We build floor-cleaning robots for a large appliance company that reviews our supply contract every year. We now need a round robot vacuum cleaner and mop that finds its way by laser scanner; the emptying station exists already.

1. 50,000 robots a year. Bought-in parts should be common types with more than one maker, as we retender yearly.
2. Pass under furniture with 105 mm clear, and turn on the spot between chair legs 380 mm apart.
3. Dry mass at most 2.8 kg.
4. Ratings already fixed: 14.4 V battery, 45 W, 90 minutes on a charge.
5. Drive at 0.3 m/s on hard floors and short rugs, and cross thresholds 15 mm high.
6. Give at least 4.5 kPa of suction with the intake closed, lift hair, and draw in dirt from the foot of walls.
7. Hold at least 0.25 L of dust and 0.3 L of water, and wipe with a damp cloth in the same pass.
8. The laser must be class 1 to IEC 60825-1, with a clear view over at least 280 degrees.
9. Feel an obstacle anywhere on the front half, and withstand a 100 N knock on the nose. Stop at stairs. People will sometimes tread on it.
10. Fit our station. Its two 19 V contacts touch 34 mm to each side of the centre line, 112 mm ahead of the robot's centre. Its suction mouth meets an opening 28 x 14 mm, centred 117 mm behind the centre. It calls the robot by an infrared beam 55 mm above the floor.
11. Give the user keys for start, return and network link, with status lamps. The owner must be able to clear hair from the pickup without tools.
12. Plastics that enclose the battery must meet UL 94 V-0.

**Design reasoning**

**Fitting a cleaner round 46 watt-hours**

I begin with the energy. Four 18650 cells of 3.2 Ah give 14.4 × 3.2 = 46 Wh. At the full 45 W they last 61 minutes; 90 minutes needs a mean draw below 31 W. Eight cells would settle it, but there are only 25 mm between the fan's casing and the caster's well, room for one row 19 mm thick. Chair legs 380 mm apart would allow a body of 360 mm. That adds 100 g of top glass and 200 g of cells to a 2.5 kg robot, which leaves nothing for all the larger mouldings. I stay with four cells and a body of 320 mm, though these cells can't run full suction for the whole 90 minutes. The rating needs four 21700 cells of 5 Ah: 14.4 × 5 = 72 Wh, or 96 minutes. They add some 85 g, and room for a larger bay has to be found.

The drive axle lies 10 mm behind the centre, so the nose sweeps a radius of 170 mm in a turn. Battery and main board go to the front, the fan behind them, and the roller at y = -26 between the wheels. The bin fills the rear. A roller ahead of the wheels could be longer, but its dirt would have to pass the fan to reach the bin. Here the roller's outlet ends 4.8 mm from the fixed mouth at the bin.

The bin slides out rearward. A bin lifted out through the top would need a hatch in the glass. As a drawer, its own travel presses one 5 mm foam gasket against both air mouths. The dust box stands inside the water tank. Below the filter tray it measures about 139 × 61.5 × 34.6 mm, less two sockets for the mop: 0.29 L. The tank round it has about 7,300 mm² over 50 mm of height, or 0.35 L after its sloping foot and walls.

The fan's impeller is 60 mm across. At 30,000 rpm its rim runs at 94 m/s, and ½ × 1.2 × 94² gives 5.3 kPa. Its driver holds it to 30 W, which leaves 15 W for everything else. At rated torque the wheels, roller and side brush do about 8 W of work. Small geared brushed motors turn only about half of their input into work, so these draw some 16 W, and the electronics come on top.

**Wheels that drop, a roller that floats**

With tank and dust box full the robot weighs 24.5 + 4.5 = 29 N, at worst 14.5 N on each drive wheel. For the suspension I weigh a vertical slide against a trailing arm. The slide needs guides that hair can reach, and it carries the motor's lead up and down. The arm needs one pivot, and I put that on the motor's own axis, so the lead only twists. The closed gear case is the arm. Motor and wheel lie side by side inboard of it, so gears and wheel fit a well 36 mm wide; only the motor's rear end reaches through its inner wall.

The wheel drops 25.5 mm over 27 degrees. A spring pulls a horn on the arm with about 12 N at a lever of 34 mm, which gives 12 × 34 / 55.4 = 7.4 N at the tyre. That falls to about 5 N at full drop.

At 0.3 m/s a 66 mm wheel turns at 87 rpm. Three stages, 12:42, 12:48 and 12:48, make 56:1 and ask 4,860 rpm of a common 370 motor made for 6,000. To roll over a 15 mm edge with 14.5 N on the wheel takes 14.5 × 27.7 mm = 0.40 N m, which is all of the drive's peak. The last gear then carries 0.40 / 0.0192 = 21 N, and its nylon pinion about 21 / (5.8 × 0.8 × 0.3) = 15 MPa, against a yield of about 40 for moist nylon. The wheel's load alone puts 14.5 × 20.7 / 13 = 23 N on the larger bush, which is 10 mm across and 10 mm long. Acetal and nylon gears alternate along the train. The side brush shares the pinion and both compound gears, and so their moulds.

A roller fixed in the chassis would lose the floor whenever the body tilts. I let its housing float on four posts, 4.5 mm up and 1.5 mm down, with its guard's skids on the floor. Over that travel the roller's axis stays 18 mm up, and its bristles, 19.2 mm long from the axis, bend by 1.2 mm. A soft bellows joins the moving outlet to the fixed mouth. A 385 motor lies ahead of and above the housing and drives through 7.6:1.

**A view above the rim, a touch below it**

The highest rim stands at 78.8 mm, so I put the laser's beam at 81.6, under a fixed cap whose top is at 92. A motor directly under the rotor would block the hollow hub that carries the data. The motor stands 44 mm to the left instead, and a round belt drives the rotor at 5.8:1. Four pillars carry the cap. Each hides the laser over about 8.4 degrees, which leaves some 326. Over some 21 degrees more, each covers part of the receiving lens's 7 mm opening, so both are free over only 243.

The bumper covers the front half. It gives 3.5 mm rearward and 2.8 mm sideways, and a steel leaf draws two pegs back into V-notches. One switch at the nose could miss a knock on the flank, which moves the bumper back by only 2.8 × tan 25° = 1.3 mm, so two stand at 41 degrees. A head-on knock moves a lever by 3.5 × cos 43° = 2.6 mm, and the latest switch trips after 1.6. The remaining 1.0 mm has to cover the tolerances of chassis, bumper and strip, and the play of the switch on its pins, which are still to be added up.

The knock itself goes through the bumper's strip into the chassis. If two screws take 100 N and only the straight 0.6 mm of each hole bears, that is 50 / (2.2 × 0.6) = 38 MPa, close to what ABS stands. This is the joint I trust least. The strip needs a rib behind the bumper's foot, to take the thrust off the screws.

When someone treads on the robot, a post of the shell meets each gear case over the axle after about 0.2 mm. The load goes to the wheel and spares the horn.

**Tooling for 50,000**

At this volume the housings are injection moulded, with walls of about 2 mm, a draft of 0.6 degrees, and 3 degrees where mould halves shut on each other in an upright wall. Chassis, upper shell and battery cover are PC-ABS V0; most other housings are ABS. The leaf and charging contacts are stamped, foams and flaps are die-cut, and the caster's stem is cold-headed. Shell and chassis may shrink unlike, so one tower centres the shell, another keeps it from turning, and the six screws outside the first tower pass through slots that point at it.

Cells, brushed motors, lidar bearing, screws and connectors are common types. The fan motor, ranging head with its base board, battery pack and filter are not.

Leads run from sockets round the edge of the main board. Each kind of motor or supply has a plug of its own size. Loops at the wheel pivots and the roller take up their travel, and walls on the wells keep leads off the tyres. Two silicone hoses lead water from tank to pump and from pump to the mop.

Assembly goes upward from the chassis: caster, contacts and sensors, wheel modules and their caps, brush and roller drives, exhaust duct, fan, leaf, main board. The bin goes in, then the finished top is screwed on from below. Bumper, battery, roller, side brush and mop follow. In service the guard unsnaps, the roller tilts out, the caster pulls out, and the mop comes off its magnets. Of the parts that an owner cleans or changes, only the side brush and the battery need a screwdriver.

**Against the brief**

- Volume: the processes suit 50,000 a year. Common parts: missed for the fan motor, ranging head with its base board, battery pack and filter. Each needs a drawing to which a second maker is approved.
- Height: met, 92 mm. Turning room: met, 340 mm over the hard parts; the soft tufts reach 202 mm from the turning centre, and their tips bend against chair legs 190 mm from it.
- Mass: met as drawn, 2.5 kg against 2.8; the larger cells make it 2.6, and the other changes are still to be weighed.
- 14.4 V: met. 45 W: missed with all drives at rated torque; the fan's limit must come down, and its suction be worked out again. 90 minutes: missed at full power, 61 minutes; at a mean of 30 W, to be tested.
- Speed: met by gearing. Thresholds: the bumper clears 15 mm by 3.4, but the belly, 10 mm up, drags on the edge before the wheels reach it, and the climb has no torque to spare; to be tested. While the belly drags, only the springs load the wheels, and 7.4 × 27.7 mm = 0.20 N m each leaves room for the drag. But the full climb takes all of the peak, so the wheel motors need a stronger winding, its torque still to be worked out. Grip on the edge would have to reach 27.7 / 18 = 1.5, more than plain rubber can be trusted to give. So the treads, now 1.8 mm deep, must hook it, and the depth they need has to be worked out before the test. Short rugs: to be tested, as nothing lifts the damp mop off them; a lift, or a way to tell rugs and stop the pump, must be found.
- Suction: 5.3 kPa by calculation, to be tested. Hair: to be tested. Walls: not shown, as the reach has 0.5 mm to spare and the controller's error in distance isn't known yet. The controller keeps the right flank 5 mm from a wall, which then stands 165 mm from the centre line, and the side brush sweeps to 95.5 + 70 = 165.5 mm. Tufts that reach only 55 mm from the brush's axis would leave a strip of 9.5 mm inside the flank. How well the long ones bring the dirt in: to be tested.
- Dust 0.29 L and water 0.35 L: met. Wiping: to be tested.
- Laser: a class 1 head is specified, its report to IEC 60825-1 still to be obtained. View: 326 degrees for the laser, but 243 with the lens wholly free: missed. Three such pillars would still leave only 272, so they must become thinner too, unless the head proves to range with its lens part-covered.
- Touch: from 18 to 79 mm above the floor, met only if the tolerances stay within the 1.0 mm left at the switches. Missed higher up: the edge of a shelf 79 to 92 mm high would meet the turret, which has no switch. Its cap must yield and trip one, yet still bear a foot. The 100 N knock: not shown until the strip has its rib, then to be tested. Treading: to be tested. The larger cells, the stronger wheel motors, the strip's rib and the yielding cap are not in the model that follows yet, and all four hold up its release, as do the fan's limit, the treads' depth, the mop on rugs and the laser's view.
- Stairs: upright, the front sensors would see an edge 20.5 mm before the caster reaches it. Braking at 3 m/s² takes 15 mm, which would leave 18 ms to react. So they lean 30 degrees forward and look 14.5 × tan 30° = 8.4 mm further ahead. That makes 28.9 mm, and leaves 13.9 mm or 46 ms; to be tested. No sensor looks behind the wheels, so the robot may back up only over floor that it has just crossed.
- Station: contacts at 34 and 112.3 mm, port 28 × 14 mm at 117 mm, window from 47 to 63 mm high; met. The side brush's tips can come to lie on the right contact, so if no charge comes, the controller turns the brush on a little.
- Keys and clearing hair without tools: met, by three keys and a guard that unsnaps. Lamps: five windows are drawn, but the lamps behind them have still to be placed on the key board.
- V-0: met by chassis, cover and upper shell, provided that their grade is listed at the cover's 1.6 mm. The bay's roof is open above the pack's plug, to let the lead's slack rise, and there the shell closes it from above. In ABS it would leave the battery under a plastic that isn't V-0. To the side, the shell's skirt ends 9 mm above the bay's roof, and beyond that gap stands the bumper, which is ABS. Whether it counts as an enclosure has to be checked; if it does, it must be PC-ABS V0 too.

design.py (build123d, millimetres) builds the pieces and their assembly, and ends with product, the parts list, where each made piece names the folder of its shop programs. Its other words: bodies: what moves as one, the first standing still; joins: how the copies of a body hold; joints: a tree, each at 0 in the pose drawn; stops: copies that meet at the end of a range; couples: gears, screws, belts and cables; followers: pushed along until they touch; rolls: how it runs on the floor; springs: their two ends; cables: drawn only; order: each copy with the way it comes from, and how far; show: about six seconds of the product at work; along: threaded on before the wire is fixed; bends: pressed aside as the other moves; limbs: a latch, tab or flap that bends as part of its piece; carries: the load of its use; yearly: how many are made in a year; spec: the ratings, loads, sizes and flows of such a product; drives: what moves each axis. Part 1 of 4:

FILE: design.py
"""Robot vacuum cleaner and mop with a laser scanner, without its station. +y is ahead, +x the robot's right."""
import functools
import math

from build123d import *


# Mouldings and screws
WALL = 2
DRAFT = 0.6  # degrees
SLOPE = math.tan(math.radians(DRAFT))
SHUT_OFF = 3  # degrees of lean on the edges of openings in upright walls
CORNER_R, RIB_R = 1, 0.6  # inside corners between walls, and at the roots of ribs and bosses
BOSS, PILOT, CLEAR = 6.4, 2.3, 3.2  # for thread-forming screws 2.9
SMALL_BOSS, SMALL_PILOT, SMALL_CLEAR = 5, 1.75, 2.4  # for thread-forming screws 2.2
PRESS, LIGHT_PRESS = 0.04, 0.03  # interference of press fits; each is knurled, or shut in at both ends
RUN, GLUE = 0.15, 0.12  # play of moulded journals and bores, and of glued seats

# Body
RADIUS, HEIGHT = 160, 92
CORE_R = 151  # the body behind the bumper, and in the two gaps
CREST_R, GLASS_R = 154.5, 148.5
GAP_FRONT = (140, 0.4), (170, -8.7)  # each side of a gap, by two points
GAP_REAR, RIM_OVERHANG = ((140, -7.3), (170, -18.2)), 1.6
BELLY, SEAM, DECK, TOP = 10, 22.4, 72.9, 75  # heights of underside, seam, shell and glass
FLOOR, CEILING, FLANGE = BELLY + WALL, DECK - WALL, SEAM - WALL
GLASS_T = 2
RIM_FACE = [(159.4, 76), (CREST_R, 78.8), (GLASS_R, 76.5), (GLASS_R, 75.5)]
RIM_SCREWS = (-156, -132, -105, 105, 132, 156)  # degrees from ahead
BODY_SCREWS = [(147.5, -31), (-147.5, -31), (119, -92), (-119, -92), (53, 66), (-88.5, 66), (-81, 109)]
TOWER_SEAT, TOWER_TOP, TOWER_D, TOWER_BORE, TOWER_LIP = 55.5, 58, 10.2, 8, 1.2
PILOT_TOWER, FORK_TOWER, TOWER_PLAY = BODY_SCREWS[4], BODY_SCREWS[3], 0.3  # a collar centres the shell, and two cheeks on the furthest tower clock it
TOWER_SLOT = (3.4, 4.4)  # the other screws pass through slots that point at the collar, so that shell and chassis may shrink unlike
SKIRT_Y, SKIRT_Z = 28, 62  # ahead of this the shell's skirt is cut back to this height, behind the bumper
STEP_R = 145.6  # the chassis under its flange
NOSE_Y = 136.5  # foot of the ramp that takes the nose onto a threshold of 18
VENT_ROWS, VENT_SPANS = range(32, 60, 5), ((-64, -39), (-93, -68))

# Bumper
BUMPER_FOOT, BUMPER_IN_R, BUMPER_TRAVEL, BUMPER_SWAY = 20, 157.6, 3.5, 2.8  # it gives rearward and to each side
STRIP_FOOT, STRIP_SCREWS, STRIP_SCREW_R, STRIP_BOSS_TOP = 18.4, (-76, -37, -9, 9, 37, 76), 155.2, 30
SHELVES, SHELF_R, SHELF_Z, SHELF_TOP = (-55, -26, 26, 55), 147, SEAM + 0.2, 25.2  # tabs that carry the bumper on the chassis
PEG_X, PEG_Y, PEG_D, NOTCH_ANGLE = 150.3, 8, 3, 25  # the leaf draws two pegs into V-notches, which stop and centre the bumper
WINDOW_X, WINDOW_Z = 134, (47, 63)  # infrared window
LEAF_T, LEAF_R, LEAF_Y, LEAF_Z, LEAF_WIDE = 0.3, 1.5, 143, 35, 8
LEAF_WEB, LEAF_WING, LEAF_TIP, LEAF_ANGLES = 15, 39, 5, (6, -35)
LEAF_FOLD_R, LEAF_NECK, LEAF_FOOT, LEAF_SCREWS = 2.4, 1, (22, 10), [(-6, 135), (6, 135)]
BUMP_ANGLE, BUMP_R, BUMP_Z = 41, 148.2, 37  # bumper switches: each feels the nose and its own flank
SWITCH_T, SWITCH_PINS, LEVER_PIVOT = 5.8, [(-3.25, 0), (3.25, 0)], (-5.4, 5.2)  # microswitch 13 x 6
LEVER_L, LEVER_T, LEVER_EDGE, LEVER_FREE, LEVER_PRESSED = 10.8, 0.3, 0.9, 20, 5.7  # free at 20 degrees, its tip 9 mm from the holes; it trips at 8 +-0.5 mm and is fully pressed at 5.7 mm
LEVER_SWING = LEVER_FREE - math.degrees(math.asin((LEVER_PRESSED - LEVER_PIVOT[1] - LEVER_T / 2) / LEVER_L))
WALL_SENSOR_AT, WALL_PORT = (147.7, 38, 43), (12, 16)  # the wall sensor's face, and its opening in the right flank

# Turret and lidar
TURRET_Y, TURRET_D, RING_W = 45, 74, 2
COLLAR_TOP, CAP_FOOT, RING_FOOT, PILLAR_R = 78.6, 87.6, 90.2, 33
LIDAR_Z, LIDAR_MOTOR_X, BELT_Z = 60, -44, 66.5
LIDAR_SCREWS = [(33, 20), (33, -20), (-18, 34.5), (-18, -34.5)]
BELT_D, BIG_PULLEY, SMALL_PULLEY = 1.5, 58, 10
LIDAR_BEARING, BEARING_Z = (20, 32, 7), 63  # bearing 6804
ROTOR_Z, ROTOR_TOP, HEAD_Z, HOOD_R, POST_R = 70.6, 72.4, 74.5, 28.5, 22.6
HOOD_TOP = RING_FOOT - 1.2
OPTICS, OPTICS_Z = ((-9, 7), (7, 9)), 81.6  # laser and lens: x and diameter

# Panel
PANEL_AT, PANEL_L, PANEL_W = (72.3, 44.5), 55, 25
KEY_X, KEY_BAR, KEY_PITCH, KEY_TRAVEL = 6.4, 8.9, 17, 0.25
ICONS = [(-5, 9 * k) for k in range(-2, 3)]
BEZEL_TOP, ICON_FOOT, BOARD_T = TOP + 0.3, TOP - 1.1, 1.6
KEY_BOARD_Z, KEY_BOARD_SCREWS, KEY_SOCKET = 64, [(-20, 0), (17.5, 0)], (-13.4, 0)  # the socket's pins stand outside the light baffle
KEY_LASH = 0.3  # a key lies on its switch, this far under the bezel
TACT_H = 4.3  # tactile switch 6 x 6

# Gear trains. Each case has its motor at x = 0 and its shafts in a row along x
CASE_RIM, CASE_TOP, SHIFT = 14, 16, 0.35
PIN_D, PIN_CAP, STUB_D, STUB_L, STUB_SEAT = 2, 0.8, 3, 6, 3
PINION_Z, FIRST_Z, SECOND_Z = 12, 42, 48
WHEEL_GEAR_Z, BRUSH_GEAR_Z, IDLER_Z, ROLLER_GEAR_Z = 48, 36, 32, 26
PINION_SPAN, FIRST_STEP, SECOND_STEP, OUTPUT_SPAN, END_PLAY = (2.5, 7.5), 6.4, 9.2, (2.8, 8.6), 0.2  # heights over the back of the case
GATE_ROOM, HUB_D, OUTPUT_HUB_D = 0.5, 7.6, 9.2  # a hub's gated face runs on a raised ring, inside which the gate's vestige turns freely
HUB_LOW, HUB_HIGH = WALL + GATE_ROOM + END_PLAY, CASE_RIM - GATE_ROOM - END_PLAY
FINE, MIDDLE, COARSE = 0.5, 0.6, 0.8  # modules
FIRST_X = FINE * (PINION_Z + FIRST_Z) / 2
SECOND_X = FIRST_X + MIDDLE * (PINION_Z + SECOND_Z) / 2
ARM_L = SECOND_X + COARSE * (PINION_Z + WHEEL_GEAR_Z) / 2
BRUSH_L = SECOND_X + COARSE * (PINION_Z + BRUSH_GEAR_Z) / 2
IDLER_X = FIRST_X + MIDDLE * (PINION_Z + IDLER_Z) / 2
ROLLER_L = IDLER_X + MIDDLE * (IDLER_Z + ROLLER_GEAR_Z) / 2
ARM_SCREWS = [(17, 14.2), (17, -14.2), (38.5, 17.3), (38.5, -17.3)]
BRUSH_CASE_SCREWS = [(17, 14.4), (17, -14.4), (41, 15.6), (41, -15.6)]
ROLLER_CASE_SCREWS = [(20.5, 12.6), (20.5, -12.6), (36.5, 11), (36.5, -11)]
WHEEL_SQUARE, BRUSH_SQUARE, ROLLER_SQUARE = 7, 5, 8.9  # across the flats of the driving squares
WHEEL_BUSH_Z, WHEEL_SEAT, WHEEL_END = -5.8, -6.2, -11  # along the wheel's axle, from the case's back
BRUSH_BUSH_Z, BRUSH_SEAT, BRUSH_END = 15.8, 24.2, 28.2  # the same for the side brush
COVER_BUSH_Z, WHEEL_TIP = 9.2, 14.6  # the bush in the cover, and the journal's end in it
WHEEL_BUSH_SEAT = 13.92  # reamed, for a bush 10 x 14
MOTOR_THREAD = 4  # depth of the tapped holes in the motors' faces; their screws carry a locking patch
MOTOR_370 = dict(d=24.4, length=30.8, boss=6.5, shaft=2, reach=8, screws=8.5, thread=3)
MOTOR_385 = dict(d=27.7, length=37.8, boss=10, shaft=2.3, reach=12, screws=8, thread=2.5)
MOTOR_300 = dict(d=24.4, length=12.3, boss=6, shaft=2, reach=8, screws=8.5, thread=2)

# Wheels
WHEEL_D, WHEEL_W, TRACK, WHEEL_Y, TREADS = 66, 15, 221, -10, 24
ARM_X, PIVOT_Z, DROP = 119, 30, 27
TYRE_MIDDLE = TRACK / 2 - ARM_X
PIVOT_Y = WHEEL_Y + math.sqrt(ARM_L**2 - (WHEEL_D / 2 - PIVOT_Z) ** 2)
ARM_RISE = math.degrees(math.asin((WHEEL_D / 2 - PIVOT_Z) / ARM_L))
WELL, WELL_WALL, WELL_TOP = (100.5, 136.6, -46.3, 61.6), 1.7, 56
SLEEVE_D, SLEEVE_PLAY, TRUNNION_D, THRUST_R = 28, 0.25, 8, 16.6
SLEEVE_ROOT = 160  # degrees of the sleeve's foot that stand on the case's back, and are rounded into it
BUMP_STOP = (ARM_X + 4.5, WHEEL_Y), WHEEL_D / 2 + 22.65  # a post of the shell over each axle takes a foot's weight off the horn
CAP_ROOF, CAP_BACK, CAP_SCREWS = 52, 26, [(93.5, 25), (142.3, 30), (130.5, 67.8)]
EYE, EYE_R, HORN_T, HORN_HEEL = (7.5, 34), 4, 3, (-2, 14)  # the horn, ahead of and above the pivot
SPRING_X, SPRING_END_Y, SPRING_Z, SPRING_D, SPRING_WIRE = ARM_X + CASE_RIM - HORN_T / 2, -50.2, PIVOT_Z + EYE[1], 6.8, 0.8
SPRING_L = PIVOT_Y + EYE[0] - SPRING_WIRE - SPRING_END_Y
CASTER_Y, CASTER_D, CASTER_W, TRAIL, CASTER_ROOF, CASTER_NECK, STEM_TOP = 120, 20, 14, 5, 25, 29.6, 38.6
FORK_TOP, FORK_ROOF, FORK_SKIRT, FORK_SOLE, CASTER_AXLE = CASTER_ROOF - 0.8, CASTER_D + 1.6, 12.5, 4.5, 3
STEM_D, STEM_HEAD_D, STEM_CHAMFER, CLIP_D, GRIP_RING = 4, 7, 0.3, 3.2, (4.6, 0.45)  # the ring closes into its groove, so the caster pulls out by hand
STEM_HEAD, STEM_GROOVE, STEM_END = FORK_ROOF - 1.2, (STEM_TOP + 0.1, STEM_TOP + 0.8), STEM_TOP + 2.2

# Roller
ROLLER_Y, ROLLER_R, CORE_HALF, SLOT_FLOOR, WAVE = -26, 19.2, 73.5, 7.7, 3
BITE = 1.2  # the bristles are bent this far by the floor, on which the guard's skids ride
ROLLER_Z = ROLLER_R - BITE
HOOD_IN, HOOD_HALF, DRIVE_X, DRIVE_RISE = 20.5, 77.4, 80, 42
FLOAT, SINK, SLEEVE_TOP, POSTS = 4.5, 1.5, 22, [(31, 3.5), (-31, 3.5), (66, -54), (-66, -54)]  # it floats up, and sinks into a hollow
HOOD_FOOT = FLOOR + SINK
GUARD_Z, GUARD_HALF, GUARD_SOLE, GUARD_EDGE, LATCH_X, CATCH_Z, SKID_R = 3.3, 96, 17.6, 23.4, 50, 27.5, 45
HOOK_IN, HOOK_ARM, HOOK_HALF, HOOK_Z = HOOD_IN + 1.9, HOOD_IN + 3.3, 4.5, CATCH_Z + 0.7
HOOK_WINDOW = HOOK_IN - 0.8  # inner edge of the window under each barb
CORE_D, CORE_FLATS, CORE_BORE, BLOCK, BLOCK_X, LIP = 20.4, 18.6, 13.2, 14, -80.2, (150, 9.4, 1)
IDLE_PIN, IDLE_PIN_L, IDLE_BUSH = 4 - 0.04, 12, (4, 8, 6)
CROWN = (83, 85.2, 87)  # along x: the driving square's land, and its tip
OUTLET_HALF, OUTLET_Z, OUTLET_Y = 32, (24.3, 40.8), -51.6
MOUTH_Y, DUCT_MOUTH_Y = -60.2, -60  # both mouths are fixed, and squeeze the bin's gasket
MOUTH_HALF, MOUTH_Z, MOUTH_T, MOUTH_LIP = 42, (FLOOR, 44), 1.6, 2.2
MOUTH_FRONT = MOUTH_Y + MOUTH_LIP + MOUTH_T
BELLOWS_T, BELLOWS_FOLD, BELLOWS_CREST, BELLOWS_CUFF, BELLOWS_GRIP = 0.6, 6, 1.4, 2.8, 0.15  # one fold from the fixed mouth to the floating outlet
BELLOWS_L = OUTLET_Y - MOUTH_FRONT

# Side brush
BRUSH_AT, BRUSH_R, BRUSH_POSE = (95.5, 80.5), 70, 26.5  # its tips reach a wall 5 mm from the flank
BRUSH_TRAIN, BRUSH_CASE_Z = 138, 34  # direction of its motor, and the motor's seat
HUB_FOOT, HUB_SEAT, HUB_ARM, TUFT = 3.4, BRUSH_CASE_Z - BRUSH_END, 24, 3
BRUSH_LUGS, LUG_T = [(-18.5, 0), (28, 21.2), (52, 21.7)], 2.5

# Fan
FAN_Y, FAN_FOOT, FAN_LID, VOLUTE_R, VOLUTE_OFF = 35.5, 26, 39, 35, 2.2
IMPELLER_D, IMPELLER_Z, INLET_D, BLADE_H, BLADES, DISC_T = 60, 29, 24, 6, 9, 1.2
FAN_SCREWS, FAN_MOTOR_SCREW_R, FAN_MOTOR_Z = [(39.5, 8), (-37, -13), (27, 32)], 16, 22
EXHAUST = (-46, 19, 37.2)  # its mouth: x, and y from and to
EXHAUST_X, EXHAUST_SEAL = -47.4, (22.4, 15.6, 2)  # the exhaust duct begins here, on a foam frame
EXHAUST_PLAN = [(-36, 74.3), (-81.5, 74.3), (-81.5, -48.9), (-112, -48.9), (-128, -54.7), (-162, -54.7), (-132, -101), (-111, -60.2), (-64.5, -60.2), (-64.5, 52.7), (-36, 52.7)]
EXHAUST_FLOOR = [(-110, 29), (-66, 29), (-49, 35), (-36, 46), (28, 46), (44, FAN_FOOT), (80, FAN_FOOT)]  # y and z: it climbs over the roller
EXHAUST_TOP = [(-170, 66), (-64, 66), (-52, FAN_LID), (-30, FAN_LID)]  # x and z
EXHAUST_LUGS = [(-56, 48.6, FAN_FOOT), (-115, -77, EXHAUST_FLOOR[0][1])]
EXHAUST_END, EXHAUST_PAD = (152.2, 208), (38, 38.8, 6)  # radius and direction of its end; open-cell foam lies between that and the left vents
MOUNT_T, MOUNT_SQUEEZE, FAN_POST_D = 2, 0.3, 5.6  # the fan stands between rubber rings, on posts that take the screws' pull
FAN_SEAT, FAN_POST_TOP = FAN_FOOT - MOUNT_T + MOUNT_SQUEEZE, FAN_LID + WALL + MOUNT_T - MOUNT_SQUEEZE
SHROUD_Z, SHROUD_TOP, BLADE_SEAT = IMPELLER_Z + DISC_T + BLADE_H, FAN_LID + 1.6, 0.4
DUCT_FLOOR = [(-125, 53), (-72.5, 53), (-35, FAN_LID), (60, FAN_LID)]
DUCT_TOP = [(-125, 63), (-54, 63), (-28, 53.5), (60, 53.5)]

# Bin, tank and mop
BIN_R, BIN_HALF, BIN_Y, BIN_FOOT, BIN_TOP, BIN_WALL = RADIUS - 0.3, 107, -63, 12.2, 64, 1.8
DUST_HALF, DUST_BACK, DIVIDER = 70, -127, 2.4  # 0.3 litres of dust, and 0.35 of water round it
PORT_HALF, INLET_Z, OUTLET_PORT_Z, GASKET_T, GASKET_W = 28, (27, 38), (55, 62), 5, 8
INLET_FLAP, FLAP_LAP, FLAP_ROOT, FLAP_OPEN = 0.5, 2.5, 7, 35  # rubber flaps: thickness, lap round the port, length beyond its hinged edge, degrees open
EMPTYING_PORT, EMPTYING_FLAP = (-14, 14, -124, -110), 0.8  # the station sucks the dust out through the floor
TAIL_Y, TAIL_D, TAIL_W, TAIL_Z = -138, 9, 6, 6.5  # a roller just off the floor keeps the robot from rearing
BIN_SWITCH_X, BAY_SILL = -52, 50
TRAY_Z, TRAY_T, FILTER, FILTER_Y, BAND, BAND_SEAT = 48.6, 1.6, (100, 42, 9), -98, 2, 1.4
SEAL_IN, SEAL_W, SEAL_T = -1.8, 2.4, 2  # foam frames on tray and lid, squeezed against the dust box's wall
HINGE_Y, HINGE_Z, HINGE_X, LID_GAP = DUST_BACK - DIVIDER / 2, 68.2, 42, 0.15
LATCH_HALF, LATCH_Y, LATCH_FLOOR, LATCH_TRAVEL, LATCH_SPRING_Y = 11, -147.5, 47, 3, -152.6
LATCH_SLOT = 7.8  # half of the slot for the thumb ledge, at its foot
LATCH_FOOT, LATCH_ROOF, LATCH_SPRING_D, LATCH_WIRE = LATCH_FLOOR + LATCH_TRAVEL, BIN_TOP - WALL, 5, 0.45
HOOK_Y, HOOK_RAMP, LATCH_PLAY, HOOK_ROOM = (-154.1, -149.7), 27, 0.12, 0.6  # the hook's faces and ramp; its play in the guides, and in the shell
VALVE_AT, FILL_AT, DRIP_AT, PUMP_AT = (90, 21), (-88, -90), (79, -57.5), (124, -64)
PUMP_H, PUMP_PORTS = 39, (29.5, 35.5)
MOP_PEGS, MOP_PEG_DS, MOP_SOCKET, MAGNET = [(-50, -100), (50, -100)], (12, 14), 10, (6, 2)  # unlike pegs: the holder fits one way only
MOP_Z, MOP_HALF, MOP_FRONT, MOP_R, MOP_NOTCH = 3, 104, -55.5, 152, (19, -101)
MOP_RISE, MOP_SINK = 2.5, 1.5  # the holder floats on the pegs' stems; two springs and its weight press the cloth down with 2.8 N
MOP_STEM_D, MOP_STEM_END, MOP_SPRING_D, MOP_WIRE = 4.2, 7.3, 6.4, 0.4
MOP_CUP_TOP, MOP_PEG_TOP = MOP_STEM_END + MOP_SINK + 1.6, BIN_FOOT + MOP_SOCKET
MOP_PEG_FOOT, MOP_PEG_ROOF = MOP_CUP_TOP + MOP_RISE + 0.3, MOP_PEG_TOP - MAGNET[1] - 1.6
GUTTER_W, GUTTER_WALL, GUTTER_H, WET_PITCH = 2.4, 1.2, 2.2, 52

# Electrics
BAY, BAY_ROOF, PACK, PACK_PAD = (-93, 46, 77, 98), 51.2, (137.6, 19, 37.4), (70, 10, 2)  # four cells 18650 in their wrap, under a foam pad
BAY_AT = ((BAY[0] + BAY[1]) / 2, (BAY[2] + BAY[3]) / 2)
COVER_SCREWS, COVER_T, COVER_SEAT, PACK_PLUG = [(-102, 84), (55, 84)], 1.6, 13, (-81.5, 87.5)
BOARD_Z, BOARD_SCREWS = 56, [(-50, 95), (38, 95), (-12, 127), (12, 127), (88, 87.5)]  # two on the bay, two on the caster's well, one on the brush's case
BOARD_OUTLINE = [(-73, 83), (95, 83), (95, 108), (42, 138), (-42, 138), (-73, 121)]
CONTACT_X, CONTACT_Y, CONTACT_W, CONTACT_T, CONTACT_SCREW_Y, CONTACT_Z = 34, 112.3, 12, 0.4, 124, 19
CONTACT_TAIL, CONTACT_RUN = 4.2, (8.5, -90, 8.4, 90, 12.4, 90, 4)  # ahead of the screw; flats and bends from that end
CLIFF_SENSORS, CLIFF_Z, IR_SENSOR = [(-120, 66.7), (120, 66.7), (-27, 135.5), (27, 135.5)], 14.5, (10.2, 5.8, 7)
CLIFF_LEAN = 30  # degrees by which the two front ones look ahead
SPEAKER_AT, MAIN_SWITCH_AT, MAIN_SWITCH_Z = (-123, -62), (-60, 20), 14.2  # the switch is sunk, so that no threshold can tip it
PUMP_FORK, SPEAKER_FORK = (38, ROLLER_Y, 50), (-97.3, 10, 60)  # where the two long leads are held
SOCKETS = {  # JST PH (pitch 2) and XH (2.5): ways, pitch, x, y, turn. Each kind of load or supply has a size of its own
    "speaker": (2, 2, -67, 87, 0), "left switch": (2, 2, -59.5, 87, 0), "bin switch": (2, 2, -52, 87, 0), "left wheel": (6, 2, -40.5, 87, 0), "lidar": (7, 2, -24, 87, 0),
    "fan": (4, 2.5, -3, 87.5, 0), "roller": (2, 2.5, 9, 87.5, 0), "pump": (4, 2, 19.5, 87, 0), "keys": (10, 2, 37, 87, 0), "right wheel": (6, 2, 56.5, 87, 0),
    "right switch": (2, 2, 68, 87, 0), "wall": (3, 2, 76.5, 87, 0), "right cliff": (3, 2, 91, 100, 90), "right bumper": (2, 2, 74, 114, 0), "side brush": (5, 2, 55, 124, 0),
    "front right cliff": (3, 2, 35, 133, 0), "charge": (3, 2.5, -25.5, 133, 0), "front left cliff": (3, 2, -36.5, 133, 0), "left bumper": (2, 2, -58, 123, 0),
    "left cliff": (3, 2, -66, 116.5, 0), "battery": (7, 2.5, -69, 101.5, 90), "main switch": (6, 2.5, -61.5, 102.75, 90)}

CUT, KEEP = Mode.SUBTRACT, Mode.INTERSECT
UP = (Align.CENTER, Align.CENTER, Align.MIN)
ALONG_Y = Plane.XZ  # sketch in x and z; its height is -y
FLIP = Rot(180, 0, 0)


# ---------------------------------------------------------------- sketches and features
def polar(radius, angle, x=0, y=0):
    return x + radius * math.cos(math.radians(angle)), y + radius * math.sin(math.radians(angle))


def round_rim(radius, from_ahead):
    return polar(radius, 90 - from_ahead)


def both_sides(places):
    return [(side * x, y) for side in (1, -1) for x, y in places]


def facing_up(wire):
    face = Face(wire)
    return face if face.normal_at().Z > 0 else -face


def poly(points, r=0):
    face = facing_up(Wire.make_polygon(points))
    return face.fillet_2d(r, face.vertices()) if r else face


def rect(x0, x1, y0, y1, r=0):
    return poly([(x0, y0), (x1, y0), (x1, y1), (x0, y1)], r)


def centred(w, h, x=0, y=0, r=0):
    return rect(x - w / 2, x + w / 2, y - h / 2, y + h / 2, r)


def grown(span, by):
    return span[0] - by, span[1] + by, span[2] - by, span[3] + by


def disc(d, x=0, y=0):
    return Pos(x, y) * Face(Wire.make_circle(d / 2))


def discs(d, places):
    return [disc(d, *place) for place in places]


def knurl(d):
    """A straight knurl."""
    return poly([polar(d / 2 + (0.022 if k % 2 else -0.01), 15 * k) for k in range(24)])


def hull(*circles):
    """A band drawn tight round circles (x, y, r), given anticlockwise."""
    pairs = list(zip(circles, circles[1:] + circles[:1]))
    sides = [math.degrees(math.atan2(b[1] - a[1], b[0] - a[0]) - math.acos((a[2] - b[2]) / math.dist(a[:2], b[:2]))) for a, b in pairs]
    edges = []
    for (a, b), before, side in zip(pairs, sides[-1:] + sides, sides):
        turn = (side - before) % 360
        edges.append(Edge.make_three_point_arc(*(polar(a[2], before + turn * k / 2, *a[:2]) for k in range(3))))
        edges.append(Edge.make_line(polar(a[2], side, *a[:2]), polar(b[2], side, *b[:2])))
    return facing_up(Wire(edges))


def faces_of(sketch):
    return [face for item in sketch for face in faces_of(item)] if isinstance(sketch, (list, tuple)) else sketch.faces()


def prism(sketch, z0, z1, draft=DRAFT, on=Plane.XY):
    """A sketch extruded from z0, where its sizes hold, to z1. It narrows by the draft, or widens if that is negative."""
    solids = []
    for face in faces_of(sketch):
        solid = Solid.extrude(Pos(0, 0, z0) * face, (0, 0, z1 - z0))
        if draft:
            walls = [f for f in solid.faces() if abs(f.normal_at().Z) < 0.5]
            solid = solid.draft(walls, Plane((0, 0, z0), z_dir=(0, 0, z1 - z0)), draft)
        solids.append(on.location * solid)
    return solids if len(solids) > 1 else solids[0]


def pad(sketch, z0, z1, draft=DRAFT, on=Plane.XY):
    add(prism(sketch, z0, z1, draft, on))


def pocket(sketch, z0, z1, draft=DRAFT, on=Plane.XY):
    add(prism(sketch, z0, z1, draft, on), mode=CUT)


def holes(d, places, z0, z1, on=Plane.XY):
    pocket(discs(d, places), z0, z1, 0, on)


def turned(profile, x=0, y=0):
    """A profile of (radius, z) revolved about the upright through x, y."""
    return Pos(x, y) * Solid.revolve(Face(Wire.make_polygon([(r, 0, z) for r, z in profile])), 360, Axis.Z)


def lead_ins(d, places, z, way, depth=0.4):
    """Chamfers at the mouths of holes that run from z upward (way 1) or downward (-1)."""
    add([turned([(0, z), (d / 2 + depth, z), (d / 2 - 0.05, z + way * (depth + 0.05)), (0, z + way * (depth + 0.05))], *place) for place in places], mode=CUT)


def screw_holes(places, z, depth, pilot=PILOT):
    """Pilot holes with a lead-in; a negative depth runs downward from z."""
    pocket(discs(pilot + SLOPE * abs(depth) / 2, places), z, z + depth)
    lead_ins(pilot, places, z, math.copysign(1, depth), 0.4)


def countersinks(places, z, way):
    holes(SMALL_CLEAR, places, z, z + way * (WALL + 1.5))
    lead_ins(SMALL_CLEAR, places, z, way, 1)


def inside_corners(builder, z=None):
    """The edges along which two faces meet in a sharp hollow: all of them, or those that lie level at the height z."""
    sides, corners = {}, ShapeList()
    for face in builder.faces():
        for edge in face.edges():
            sides.setdefault(edge, []).append((face, edge))
    for (face, edge), (other, _) in (pair for pair in sides.values() if len(pair) == 2):
        if z is None or all(abs((edge @ t).Z - z) < 0.01 for t in (0, 0.5, 1)):
            if face.normal_at(edge @ 0.5).cross(other.normal_at(edge @ 0.5)).dot(edge % 0.5) < -0.5:
                corners.append(edge)
    return corners


def round_end(solid, radius, end=-1):
    """The solid with the edges of its top rounded, or with end 0 those of its bottom."""
    return solid.fillet(radius, solid.edges().group_by(Axis.Z)[end])


def round_floor(room, radius):
    """A channel's room, rounded where its floor meets its upright walls."""
    floor = {edge for face in room.faces() if face.normal_at().Z < -0.5 for edge in face.edges()}
    return room.solid().fillet(radius, [edge for face in room.faces() if abs(face.normal_at().Z) < 0.1 for edge in face.edges() if edge in floor])


def off_axis(edge):
    return math.hypot((edge @ 0.5).X, (edge @ 0.5).Y)


def bent_strip(run, thick, radius):
    """Edge view of a strip from the origin along +x, its top at y = thick. run: flat, bend angle, flat, ..."""
    here, sides = Location(), ([], [])
    for k, size in enumerate(run):
        centre = Pos(0, radius + thick if size > 0 else -radius)
        steps = [centre * Rot(0, 0, size * f) * centre.inverse() for f in (0, 0.5, 1)] if k % 2 else [Pos(), Pos(size, 0)]
        for side, y in zip(sides, (0, thick)):
            points = [(here * step * Pos(0, y)).position for step in steps]
            side.append(Edge.make_three_point_arc(*points) if k % 2 else Edge.make_line(*points))
        here = here * steps[-1]
    ends = [Edge.make_line((0, 0), (0, thick)), Edge.make_line(here.position, (here * Pos(0, thick)).position)]
    return facing_up(Wire(sides[0] + sides[1] + ends))


def teeth(count, module, shift, gap_first=False):
    """Involute teeth of 20 degrees with 0.2 module of backlash a pair; a tooth lies on +x, or a gap."""
    pitch, pressure = module * count / 2, math.radians(20)
    base, tip, root = pitch * math.cos(pressure), pitch + module * (1 + shift), pitch - module * (1.25 - shift)
    involute = lambda angle: math.tan(angle) - angle
    half = lambda r: math.degrees((math.pi / 2 + 2 * shift * math.tan(pressure) - 0.1) / count + involute(pressure) - involute(math.acos(min(base / r, 1))))
    start, edges = max(base, root), []
    for k in range(count):
        at, step = (k + gap_first / 2) * 360 / count, 360 / count
        for side in (-1, 1):
            edges.append(Edge.make_three_point_arc(*(polar(r, at + side * half(r)) for r in (start, (start + tip) / 2, tip))))
            if root < base:
                edges.append(Edge.make_line(polar(root, at + side * half(root)), polar(base, at + side * half(root))))
        edges.append(Edge.make_line(polar(tip, at - half(tip)), polar(tip, at + half(tip))))
        edges.append(Edge.make_line(polar(root, at + half(root)), polar(root, at + step - half(root))))
    return facing_up(Wire(edges))


# ---------------------------------------------------------------- where the units stand
TURRET, PANEL, FAN, CASTER = Pos(0, TURRET_Y), Pos(*PANEL_AT), Pos(0, FAN_Y), Pos(0, CASTER_Y)
ARMS = [Plane((side * ARM_X, PIVOT_Y, PIVOT_Z), (0, *polar(1, 180 - ARM_RISE)), (side, 0, 0)).location for side in (1, -1)]  # right, left
BRUSH_CASE = Plane((*polar(BRUSH_L, BRUSH_TRAIN, *BRUSH_AT), BRUSH_CASE_Z), (*polar(-1, BRUSH_TRAIN), 0), (0, 0, -1)).location
ROLLER_CASE = Plane((DRIVE_X, *polar(ROLLER_L, DRIVE_RISE, ROLLER_Y, ROLLER_Z)), (0, *polar(-1, DRIVE_RISE)), (1, 0, 0)).location
ROLLER = Pos(0, ROLLER_Y, ROLLER_Z) * Rot(DRIVE_RISE, 0, 0)


def spot(place, x=0, y=0, z=0):
    return list((place * Pos(x, y, z)).position)


def horn_back(z):
    """Where the horn's rear edge crosses the height z when the wheel hangs at full drop."""
    (y0, z0), (y1, z1) = (spot(Rot(0, 0, DROP), *point)[:2] for point in (HORN_HEEL, (EYE[0] - EYE_R, EYE[1] - EYE_R)))
    return PIVOT_Y + y0 + (y1 - y0) * (z - PIVOT_Z - z0) / (z1 - z0)


DROP_SWITCH = (SPRING_X - 3.8, horn_back(CAP_ROOF + SWITCH_T - LEVER_EDGE) - LEVER_PRESSED)
TURNED_OVER = Pos(0, 0, SWITCH_T) * Rot(0, 180, 0)
SWITCHES = [Pos(*DROP_SWITCH, CAP_ROOF), Pos(-DROP_SWITCH[0], DROP_SWITCH[1], CAP_ROOF) * TURNED_OVER,
            Rot(0, 0, -BUMP_ANGLE) * Pos(0, BUMP_R, BUMP_Z), Rot(0, 0, BUMP_ANGLE) * Pos(0, BUMP_R, BUMP_Z) * TURNED_OVER,
            Pos(BIN_SWITCH_X, BIN_Y - (BIN_TOP - BAY_SILL - SWITCH_T) * SLOPE + LEVER_PRESSED, BAY_SILL) * Rot(0, 0, 180)]
BRUSH_SCREWS = [spot(BRUSH_CASE, *lug)[:2] for lug in BRUSH_LUGS]
DRIVE_SCREWS = [spot(ROLLER_CASE, *place)[1:] for place in ROLLER_CASE_SCREWS[:2]]
PILLARS = [polar(PILLAR_R, 45 + 90 * k) for k in range(4)]
ROTOR_POSTS = [polar(POST_R, angle) for angle in (20, 160, 270)]
FAN_MOTOR_SCREWS = [polar(FAN_MOTOR_SCREW_R, 90 + 120 * k) for k in range(3)]
STRIP_PLACES = [round_rim(STRIP_SCREW_R, angle) for angle in STRIP_SCREWS]
RIM_PLACES = [round_rim(CREST_R, angle) for angle in RIM_SCREWS]
KEYS = [(KEY_X, k * KEY_PITCH) for k in (-1, 0, 1)]
CONTACT_SCREWS = both_sides([(CONTACT_X, CONTACT_SCREW_Y)])
CLIFF_SEATS = [Pos(x, y, CLIFF_Z) * Rot(CLIFF_LEAN if y > CASTER_Y else 0, 0, 0) for x, y in CLIFF_SENSORS]


def moved(places, by):
    return [spot(by, *place)[:2] for place in places]


# ---------------------------------------------------------------- chassis, shell and bumper
def beyond_gap(edge, way, inset=0):
    """Plan of all that lies ahead of the two gaps (way 1) or behind them (-1)."""
    (xa, ya), (xb, yb) = ((x, y + way * inset) for x, y in edge)
    return poly([(-xb, yb), (-xa, ya), (xa, ya), (xb, yb), (xb, way * xb), (-xb, way * xb)])


def nose_ramp(inset=0):
    """What a slope of 45 degrees takes off under the nose."""
    y = NOSE_Y - inset * math.sqrt(2)
    return prism(poly([(y - 1, BELLY - 1), (RADIUS, BELLY - 1), (RADIUS, BELLY + 10), (y + 10, BELLY + 10)]), -60, 60, 0, Plane.YZ)


@functools.cache
def dish():
    """The chassis' outer body: stepped in under the bumper, full behind the gaps."""
    with BuildPart() as body:
        add(turned([(0, BELLY), (141, BELLY), (STEP_R - 0.25, 16), (STEP_R, FLANGE), (CORE_R, FLANGE), (CORE_R, SEAM), (0, SEAM)]))
        fillet(inside_corners(body), FLANGE - BUMPER_FOOT)
        add(nose_ramp(), mode=CUT)
        add(turned([(0, BELLY), (150, BELLY), (RADIUS, FLANGE), (RADIUS, SEAM), (0, SEAM)]) & prism(beyond_gap(GAP_REAR, -1, RIM_OVERHANG), SEAM, BELLY - 1))
    return body.part


def battery_cover_outline(by=0):
    return rect(*grown(BAY, 2.3 + by), 4) + [hull((x, y, 4.6 + by), (x - math.copysign(9, x), y, 4.6 + by)) for x, y in COVER_SCREWS]


def battery_bay():
    with BuildPart() as bay:
        pad(rect(*grown(BAY, WALL), 4), BELLY + 1, BAY_ROOF + WALL)
        pad(battery_cover_outline(1.8), BELLY + 1, FLOOR + COVER_T, 0)
        fillet(inside_corners(bay, FLOOR + COVER_T), RIB_R)
    return bay.part


@functools.cache
def chassis_pockets():
    """What is hollowed out of the chassis from below."""
    return [round_end(prism(rect(*BAY, 2), BELLY, BAY_ROOF), RIB_R), prism(battery_cover_outline(0.2), BELLY, BELLY + COVER_T, 0), *prism(discs(8.8, COVER_SCREWS), BELLY, 15),
            round_end(prism(disc(37, 0, CASTER_Y), BELLY, CASTER_ROOF), RIB_R), *prism(discs(4, BOARD_SCREWS[2:4]), BELLY + 10, BOARD_Z - 8), *prism(discs(TOWER_BORE, BODY_SCREWS), BELLY, TOWER_SEAT),
            prism(disc(8.8, 0, CASTER_Y), CASTER_ROOF, CASTER_NECK), prism(centred(20, 15, *MAIN_SWITCH_AT, 1), BELLY, MAIN_SWITCH_Z), *prism(discs(5.4, moved(FAN_SCREWS, FAN)), BELLY, FAN_SEAT - WALL)]


def peg_notch():
    """The V-notch for the bumper's right peg; it is open outward."""
    apex, reach, rear = PEG_Y + PEG_D / 2 / math.cos(math.radians(NOTCH_ANGLE)), BUMPER_SWAY + PEG_D / 2 + 0.1, PEG_Y - PEG_D / 2 - BUMPER_TRAVEL - 0.5
    flank = apex - reach * math.tan(math.radians(NOTCH_ANGLE))
    return poly([(PEG_X, apex), (PEG_X - reach, flank), (PEG_X - reach, rear), (PEG_X + reach, rear), (PEG_X + reach, flank)])


def toward_pilot(tower):
    return Pos(*tower) * Rot(0, 0, math.degrees(math.atan2(PILOT_TOWER[1] - tower[1], PILOT_TOWER[0] - tower[0])))


def dish_room():
    """The room in the chassis' dish."""
    front = turned([(0, FLOOR), (140, FLOOR), (143.5, 16.7), (143.6, SEAM), (0, SEAM)]) - nose_ramp(WALL)
    rear = turned([(0, FLOOR), (149.2, FLOOR), (RADIUS - WALL, 21.2), (RADIUS - WALL, SEAM), (0, SEAM)])
    return [round_end(front, CORNER_R, 0), round_end(rear, CORNER_R, 0) & prism(beyond_gap(GAP_REAR, -1, RIM_OVERHANG + WALL), SEAM, BELLY)]

def leaning_seat(seat):
    """Room for a leaning sensor: it lies on two slopes, open upward for the mould, and looks out through the floor."""
    (long, wide, _), x = IR_SENSOR, spot(seat)[0]
    rear, low, front, far = (tuple(spot(seat, 0, y, z)[1:]) for y, z in ((-wide / 2 - 0.05, 13), (-wide / 2 - 0.05, 0), (wide / 2 + 0.05, 0), (wide, 0)))
    slopes = prism(poly([rear, low, far, (far[0], rear[1])]), x - long, x + long, 0, Plane.YZ)
    room = prism(rect(x - long / 2 - 0.05, x + long / 2 + 0.05, rear[0], front[0]), FLOOR, SEAM + 1, -DRAFT)
    return [room & slopes, seat * prism(centred(long - 1.6, wide - 1.6), 1, -8, 0)]


def make_chassis():
    well_out = grown(WELL, WELL_WALL)
    sides = lambda face: [face, face.mirror(Plane.YZ)]
    bay = (-BIN_HALF - 0.35, BIN_HALF + 0.35, -RADIUS - 10, BIN_Y + 0.2)
    bay_end = RADIUS - WALL - 0.2
    seats = [(both_sides(CAP_SCREWS), PIVOT_Z), (POSTS, SLEEVE_TOP + FLOAT),
             (BRUSH_SCREWS, BRUSH_CASE_Z - CASE_RIM), (CONTACT_SCREWS, CONTACT_Z), (COVER_SCREWS, 24), *(([(x, y)], z) for x, y, z in EXHAUST_LUGS)]
    unrounded = POSTS + COVER_SCREWS + both_sides(CAP_SCREWS[1:])  # the roller's sleeves sink to the posts' feet; the others stand on a ledge or slope
    with BuildPart() as chassis:
        pad(disc(2 * RADIUS + 20), BELLY, FLOOR, 0)
        # wheel wells, the bin's bay and the caster's well
        pad(sides(rect(*well_out, 4.8)), WELL_TOP, BELLY + 1, -DRAFT)
        pocket(rect(-RADIUS, RADIUS, 21, 70), WELL_TOP, PIVOT_Z)
        add(prism(rect(*grown(bay, WELL_WALL), 2), CEILING - 0.2, BELLY + 1, -DRAFT)
            & turned([(0, BELLY), (RADIUS - 1, BELLY), (RADIUS - 1, SEAM), (bay_end, SEAM), (bay_end - 0.5, CEILING - 1.2), (bay_end - 1.5, CEILING), (0, CEILING)]))
        pad(disc(41, 0, CASTER_Y), BELLY + 1, CASTER_ROOF + WALL)
        pad(centred(24, 19, *MAIN_SWITCH_AT, 3), BELLY + 1, MAIN_SWITCH_Z + WALL)
        pad([disc(23.4, *SPEAKER_AT), disc(23.6, *PUMP_AT)], 16, BELLY + 1, -DRAFT)
        pad(disc(23.3, *PUMP_AT), 26, 15, -DRAFT)
        # towers, bosses and posts
        pad(discs(TOWER_D, BODY_SCREWS), TOWER_TOP, BELLY + 1, -DRAFT)
        add([prism(disc(BOSS, *place), z, BELLY + 1, -DRAFT) for places, z in seats for place in places if place not in unrounded])
        pad(discs(9, moved(FAN_SCREWS, FAN)), FAN_SEAT, BELLY + 1, -DRAFT)
        fillet(inside_corners(chassis, FLOOR), RIB_R)
        add([prism(disc(BOSS, *place), z, BELLY + 1, -DRAFT) for places, z in seats for place in places if place in unrounded])
        pad(discs(FAN_POST_D, moved(FAN_SCREWS, FAN)), FAN_POST_TOP, FAN_SEAT, -DRAFT)
        _, (x0, y0), (x1, y1) = CAP_SCREWS
        pad(sides(centred(4, 4.6, x0 - 3.2, y0)) + sides(centred(4.6, 4, x1, y1 - 3.2)), PIVOT_Z, BELLY + 1, -DRAFT)  # webs from the caps' bosses to the wells
        # the battery's bay, and holders for the cliff sensors
        add(battery_bay())
        pad(rect(-10, 10, BAY[3] + 1, BAY[3] + 6), BELLY + 1, CASTER_ROOF + WALL)
        pad(discs(12.4, COVER_SCREWS), BELLY + 1, 17)
        pad([centred(IR_SENSOR[0] + 3.2, IR_SENSOR[1] + 3.2, *place) for place in CLIFF_SENSORS], SEAM + 1, BELLY + 1, -DRAFT)
        add(dish().cut(*dish_room()))
        add(dish().fuse(prism(disc(2 * RADIUS), SEAM, DECK, 0)), mode=KEEP)
        pad(discs(SMALL_BOSS, BOARD_SCREWS[:2]), BOARD_Z, BAY_ROOF + 1, -DRAFT)
        pad(discs(6.2, BOARD_SCREWS[2:4]), BOARD_Z, CASTER_ROOF + 1, -DRAFT)
        pad(discs(SMALL_BOSS, LEAF_SCREWS), LEAF_Z, CASTER_ROOF + 1, -DRAFT)
        pad(disc(12.6, 0, CASTER_Y), CASTER_NECK + WALL, CASTER_ROOF + 1, -DRAFT)
        pad(disc(8, 0, CASTER_Y), STEM_TOP, CASTER_NECK + 1, -DRAFT)
        pad(disc(3.6, *DRIP_AT), 20, BELLY + 1, -1.5)
        for place in (Rot(0, 0, side * BUMP_ANGLE) * Pos(0, BUMP_R) for side in (1, -1)):
            pad(place * centred(12, 3.2), BUMP_Z, SEAM - 1, -DRAFT)
            pad(discs(1.9, moved(SWITCH_PINS, place)), BUMP_Z, BUMP_Z + 3, 0)
        pad(sides(poly([(CORE_R - 2, PEG_Y - 1), (154.1, PEG_Y - 1), (153.4, PEG_Y + 4), (CORE_R - 2, PEG_Y + 8)])), SEAM, FLANGE, 0)  # ears for the V-notches
        # a pillar with a channel for the wall sensor
        (eye_x, eye_y, eye_z), (long, wide, deep) = WALL_SENSOR_AT, IR_SENSOR
        pad(rect(eye_x - deep - 1.4, eye_x - 3.8, eye_y - wide / 2 - 1.3, eye_y + wide / 2 + 1.3), eye_z + long / 2, FLANGE, -DRAFT)
        pocket(rect(eye_x - deep, eye_x, eye_y - wide / 2, eye_y + wide / 2), eye_z - long / 2, eye_z + long, -DRAFT)
        pocket(rect(eye_x - deep + 0.4, eye_x, eye_y - wide / 2 + 0.8, eye_y + wide / 2 - 0.8), eye_z - long / 2, SEAM)
        # ribs on the bay's front wall: two carry the bin's switch, two hold the mouth frame against the gasket
        bin_pins = moved(SWITCH_PINS, SWITCHES[4])
        pad([rect(x - 1.1, x + 1.1, BIN_Y + 1, y + 1.2) for x, y in bin_pins], BAY_SILL, FLOOR - 1, -DRAFT)
        pad(discs(1.9, bin_pins), BAY_SILL, BAY_SILL + 3, 0)
        pad(sides(rect(MOUTH_HALF - 2.5, MOUTH_HALF + 1.8, BIN_Y + 1, MOUTH_FRONT + 1.8)), MOUTH_Z[1] - 4, FLOOR - 1, -DRAFT)
        on_front_wall = inside_corners(chassis).filter_by_position(Axis.Y, BIN_Y, MOUTH_Y).filter_by_position(Axis.X, -DUST_HALF, DUST_HALF).filter_by_position(Axis.Z, SEAM, BAY_SILL - 5)
        fillet(on_front_wall + inside_corners(chassis, CASTER_ROOF + WALL).filter_by(lambda edge: edge.is_closed), RIB_R)
        back = MOUTH_FRONT - MOUTH_T - 0.05  # the frame bears on the front of its slots; their back opens upward
        add(prism(rect(-MOUTH_HALF - 0.1, MOUTH_HALF + 0.1, BIN_Y, MOUTH_FRONT + 0.05), FLOOR, MOUTH_Z[1], -DRAFT)
            & prism(rect(-DUST_HALF, DUST_HALF, back, 0), FLOOR, MOUTH_Z[1], -SHUT_OFF), mode=CUT)
        # walls that keep the leads off the tyres, and a fork for the speaker's lead
        pad(sides(rect(WELL[0] - 1.5, WELL[0] - 0.2, WELL[2] + 3.5, 20)), CEILING - 0.2, WELL_TOP, -DRAFT)
        fork_x, fork_y, fork_z = SPEAKER_FORK
        pad(centred(5.2, 1.8, fork_x, fork_y), fork_z - 3, FLOOR - 1, -DRAFT)
        pad(centred(1.2, 1.5, fork_x + 1.9, fork_y), fork_z + 4, fork_z - 3, -DRAFT)
        # a rib with a peg for each wheel spring's hook; the shell closes over the peg
        pad(sides(rect(SPRING_X - 1.3, SPRING_X + 1.3, SPRING_END_Y - 2.2, WELL[2] - 0.7)), SPRING_Z - SPRING_WIRE / 2, BELLY + 1, -DRAFT)
        pad(sides(hull(*((SPRING_X, SPRING_END_Y + SPRING_WIRE / 2 + y, 1.1) for y in (1.12, 1.6)))), SPRING_Z - SPRING_WIRE / 2, CEILING - 0.2)
        # openings
        pocket(sides(rect(*WELL, 2.5)), WELL_TOP, FLOOR)
        pocket(sides(rect(WELL[0] + 0.6, WELL[1] - 0.6, WELL[2] + 0.6, WELL[3] - 0.6, 2) - rect(0, ARM_X - 1.5, 30, 70)), FLOOR, BELLY, 0)
        for side in (1, -1):
            holes(SLEEVE_D + SLEEVE_PLAY, [(PIVOT_Y, PIVOT_Z)], side * (WELL[0] - 3), side * (WELL[0] + 2), Plane.YZ)
            holes(TRUNNION_D + 0.2, [(PIVOT_Y, PIVOT_Z)], side * (WELL[1] - 2), side * (WELL[1] + 4), Plane.YZ)
        add(round_end(prism(rect(*bay, 2), CEILING - 0.2, FLOOR), RIB_R, 0), mode=CUT)
        pocket(rect(-BIN_HALF + 5, BIN_HALF - 5, -RADIUS - 10, BIN_Y - 0.6), FLOOR + RIB_R, BELLY, 0)
        pocket(rect(-BIN_HALF + 3, BIN_HALF - 3, BIN_Y - 2, BIN_Y + 2.6), CEILING, BAY_SILL)
        pocket(rect(-38, 38, BIN_Y - 2, BIN_Y + 4), BAY_SILL, 16)
        pocket(centred(5.6, 8, VALVE_AT[0], BIN_Y), BAY_SILL, VALVE_AT[1] - 2.5)
        pocket(centred(2 * GUARD_HALF + 1.2, 2 * GUARD_EDGE + 1.2, 0, ROLLER_Y, 1) + [centred(17, 2 * GUARD_EDGE + 8, x, ROLLER_Y, 1) for x in (-LATCH_X, LATCH_X)], FLOOR, BELLY, 0)
        add(chassis_pockets(), mode=CUT)
        pad([rect(x - SMALL_BOSS / 2, x + SMALL_BOSS / 2, y - SMALL_BOSS / 2, BAY[3] + 1, 1) for x, y in BOARD_SCREWS[:2]], BAY_ROOF, BAY_ROOF - 1.6, 0)  # keep the board's screws from the pack
        pocket([centred(IR_SENSOR[0] + 0.1, IR_SENSOR[1] + 0.1, *place) for place in CLIFF_SENSORS[:2]], CLIFF_Z, SEAM + 1, -DRAFT)
        pocket([centred(IR_SENSOR[0] - 1.6, IR_SENSOR[1] - 1.6, *place) for place in CLIFF_SENSORS[:2]], CLIFF_Z, BELLY)
        add([room for seat in CLIFF_SEATS[2:] for room in leaning_seat(seat)], mode=CUT)
        pocket([centred(CONTACT_W + 0.4, 14.4, side * CONTACT_X, CONTACT_Y) for side in (1, -1)] + [disc(14.6, *BRUSH_AT)], FLOOR, BELLY, 0)
        pocket(centred(13.6, 8.6, *MAIN_SWITCH_AT), MAIN_SWITCH_Z, MAIN_SWITCH_Z + WALL, 0)
        pocket(disc(20.2, *SPEAKER_AT), 13, 16, 0)
        pocket([disc(17, *SPEAKER_AT)], FLOOR, 13, 0)
        add(round_end(prism(disc(20.1, *PUMP_AT), FLOOR, 26, -DRAFT), RIB_R, 0), mode=CUT)
        holes(2, [SPEAKER_AT] + [polar(5, 60 * k, *SPEAKER_AT) for k in range(6)], BELLY, FLOOR)
        pocket(disc(1.6, *DRIP_AT), BELLY, 20, -DRAFT)
        pocket(rect(BAY[0] + 1.2, PACK_PLUG[0] + 15, BAY[2] + 1.2, BAY[3] - 1.2, 1), BAY_ROOF, BAY_ROOF + WALL, 0)  # the lead's slack rises freely
        holes(STEM_D + RUN, [(0, CASTER_Y)], CASTER_NECK, STEM_TOP)
        lead_ins(STEM_D + RUN, [(0, CASTER_Y)], CASTER_NECK, 1, 0.5)
        wide, long = TOWER_SLOT
        slot = hull(*((side * (long - wide) / 2, 0, wide / 2) for side in (1, -1)))
        pocket([disc(wide, *PILOT_TOWER)] + [toward_pilot(place) * slot for place in BODY_SCREWS if place != PILOT_TOWER], TOWER_SEAT, TOWER_TOP, 0)
        cheeks = disc(TOWER_D) & centred(5, TOWER_D + 1) - centred(TOWER_D, BOSS + TOWER_PLAY)
        pad([disc(TOWER_D, *PILOT_TOWER) - disc(BOSS + TOWER_PLAY, *PILOT_TOWER), *each([toward_pilot(FORK_TOWER)], Sketch(cheeks))], TOWER_TOP, TOWER_TOP + TOWER_LIP, 0)
        lead_ins(BOSS + TOWER_PLAY, [PILOT_TOWER, FORK_TOWER], TOWER_TOP + TOWER_LIP, -1)
        for places, z in seats:
            outer = [place for place in places if math.hypot(*place) > 140]
            screw_holes([place for place in places if place not in outer], z, (15 if places is COVER_SCREWS else BELLY + 1.2) - z)
            if outer:
                screw_holes(outer, z, SEAM - 0.8 - z)
        screw_holes(moved(FAN_SCREWS, FAN), FAN_POST_TOP, -14)
        screw_holes(BOARD_SCREWS[:2], BOARD_Z, -5.4, SMALL_PILOT)
        screw_holes(BOARD_SCREWS[2:4], BOARD_Z, -8, SMALL_PILOT)
        screw_holes(LEAF_SCREWS, LEAF_Z, -8.5, SMALL_PILOT)
        # notches for the bumper's pegs and screw bosses
        pocket(sides(peg_notch()), SEAM, FLANGE, 0)
        holes(2 * BUMPER_TRAVEL + 5.2, STRIP_PLACES, FLANGE, SEAM)
    return chassis.part


@functools.cache
def shell_body(inset=0):
    """The upper shell's outer body; with an inset, the room in it."""
    with BuildPart() as body:
        pad(disc(2 * (CORE_R - inset)), SEAM, DECK - inset)
        add(prism(disc(2 * (RADIUS - inset)), SEAM, DECK - inset) & prism(beyond_gap(GAP_REAR, -1, RIM_OVERHANG + inset), SEAM, DECK))
    return body.part


def panel_outline(by=0):
    return hull(*((0, side * (PANEL_L - PANEL_W) / 2, PANEL_W / 2 + by) for side in (-1, 1)))


def skirt_opening():
    return prism(rect(-2 * RADIUS, 2 * RADIUS, SKIRT_Y, 2 * RADIUS), SEAM, SKIRT_Z, SHUT_OFF)


def make_upper_shell():
    rear_edge = lambda x: -math.sqrt((RADIUS - 5) ** 2 - x * x)
    with BuildPart() as shell:
        add(shell_body())
        add(shell_body(WALL), mode=CUT)
        fillet(inside_corners(shell).filter_by(lambda edge: shell_body(WALL).distance_to(edge @ 0.5) < 0.01), CORNER_R)
        add(skirt_opening(), mode=CUT)
        # ribs: those over the bin keep it down
        pad([rect(x - 0.7, x + 0.7, rear_edge(x), BIN_Y - 3) for x in (-102, -70, -22, 22, 70, 102)], CEILING, BIN_TOP + WALL + 0.4)
        pad([rect(x - 0.7, x + 0.7, -56, 100) for x in (-102, 102)] + [rect(-98, 98, y - 0.7, y + 0.7) for y in (-56, -25)], CEILING, CEILING - 1.8, 0)
        pad(discs(BOSS, BODY_SCREWS), TOWER_TOP, CEILING, -DRAFT)
        pad(discs(BOSS, moved(LIDAR_SCREWS, TURRET)), LIDAR_Z + WALL, CEILING, -DRAFT)
        pad(discs(SMALL_BOSS, moved(KEY_BOARD_SCREWS, PANEL)), KEY_BOARD_Z + BOARD_T, CEILING, -DRAFT)
        pad(discs(BOSS, both_sides(BUMP_STOP[:1])), BUMP_STOP[1], CEILING, -DRAFT)
        fillet(inside_corners(shell, CEILING), RIB_R)
        pocket(rect(-BIN_HALF - 1, BIN_HALF + 1, -RADIUS - 1, -100) - disc(2 * (RADIUS - 4.2)), SEAM, CEILING)  # the bin's bay, through the wall behind the ribs
        for side in (1, -1):
            pocket([rect(y0, y1, z, z + 2, 0.8) for z in VENT_ROWS for y0, y1 in VENT_SPANS], side * 120, side * RADIUS, -DRAFT, Plane.YZ)
        pocket(discs(BOSS - 3.2, both_sides(BUMP_STOP[:1])), BUMP_STOP[1], CEILING)
        screw_holes(BODY_SCREWS, TOWER_TOP, DECK - TOWER_TOP)
        screw_holes(moved(LIDAR_SCREWS, TURRET), LIDAR_Z + WALL, 9.5)
        screw_holes(moved(KEY_BOARD_SCREWS, PANEL), KEY_BOARD_Z + BOARD_T, 6, SMALL_PILOT)
        holes(SMALL_CLEAR, RIM_PLACES + moved(PILLARS, TURRET), CEILING, DECK)
        pocket([TURRET * disc(2 * HOOD_R + 3), PANEL * panel_outline(0.15), rect(-6, 6, HOOK_Y[0] - HOOK_ROOM, HOOK_Y[1] + HOOK_ROOM)], CEILING, DECK, 0)
        pocket(poly([(-RADIUS, CEILING), (2.6 - RADIUS, CEILING), (-RADIUS, CEILING + 1.2)]), -7, 7, 0, Plane.YZ)  # lead-in for the latch
    return shell.part


def make_top_plate():
    with BuildPart() as glass:
        add(turned([(0, TOP - GLASS_T), (GLASS_R, TOP - GLASS_T), (GLASS_R, TOP - 0.5), (GLASS_R - 0.5, TOP), (0, TOP)]))
        pocket([TURRET * disc(TURRET_D + 0.6), PANEL * panel_outline(0.4)], DECK, TOP, 0)
    return glass.part


def bumper_room(foot=BUMPER_FOOT):
    """The room inside the bumper and under its lip; the rear rim has the same."""
    inner = lambda z: BUMPER_IN_R - SLOPE * (z - BUMPER_FOOT)
    corner = (inner(TOP - 0.1), TOP - 0.1)
    section = poly([(0, foot), (inner(foot), foot), corner, RIM_FACE[-1], (0, RIM_FACE[-1][1])])
    return Solid.revolve(ALONG_Y * section.fillet_2d(CORNER_R, section.vertices().sort_by_distance(corner)[:1]), 360, Axis.Z)


def make_rear_rim():
    with BuildPart() as rim:
        add(turned([(0, DECK), (159.45, DECK), *RIM_FACE, (0, RIM_FACE[-1][1])]))
        add(bumper_room(DECK), mode=CUT)
        add(prism(beyond_gap(GAP_REAR, -1), DECK, HEIGHT), mode=KEEP)
        pad([Rot(0, 0, -angle) * hull((0, CREST_R, 2.4), (0, CREST_R + 1.8, 2.4)) for angle in RIM_SCREWS], DECK, 75.8, -DRAFT)
        screw_holes(RIM_PLACES, DECK, 4.5, 1.6)
    return rim.part


def window_band(play=0, reach=0):
    """The window's seat in the bumper: a wedge that opens outward."""
    z0, z1 = WINDOW_Z
    inner, outer = (lambda z: BUMPER_IN_R - SLOPE * (z - BUMPER_FOOT)), (lambda z: RADIUS - SLOPE * (z - BUMPER_FOOT) + reach)
    flare = 0.08 * (2.4 + reach)
    band = turned([(face(z), z) for face, z in ((inner, z0 + play), (outer, z0 + play - flare), (outer, z1 - play + flare), (inner, z1 - play))])
    return band & prism(rect(-WINDOW_X + 5 * play, WINDOW_X - 5 * play, 0, HEIGHT), -75, -RADIUS - 60, -2, ALONG_Y)


def ramp(z):
    """All under a plane that falls rearward from the height z at the nose: the draft of the bumper's inner slide."""
    return prism(rect(-RADIUS - 30, RADIUS + 30, 0, z), -RADIUS, 50, DRAFT, ALONG_Y)


def lip_relief():
    """Draft for that slide under the ends of the lip."""
    return prism(rect(-RADIUS, RADIUS, 60, TOP + 0.8), 8, -22, DRAFT, ALONG_Y) & prism(disc(2 * BUMPER_IN_R - 1.6), 70, HEIGHT, 0)


def shelves():
    return [Rot(0, 0, -angle) * rect(-5, 5, SHELF_R, BUMPER_IN_R + 0.5, 1) for angle in SHELVES]
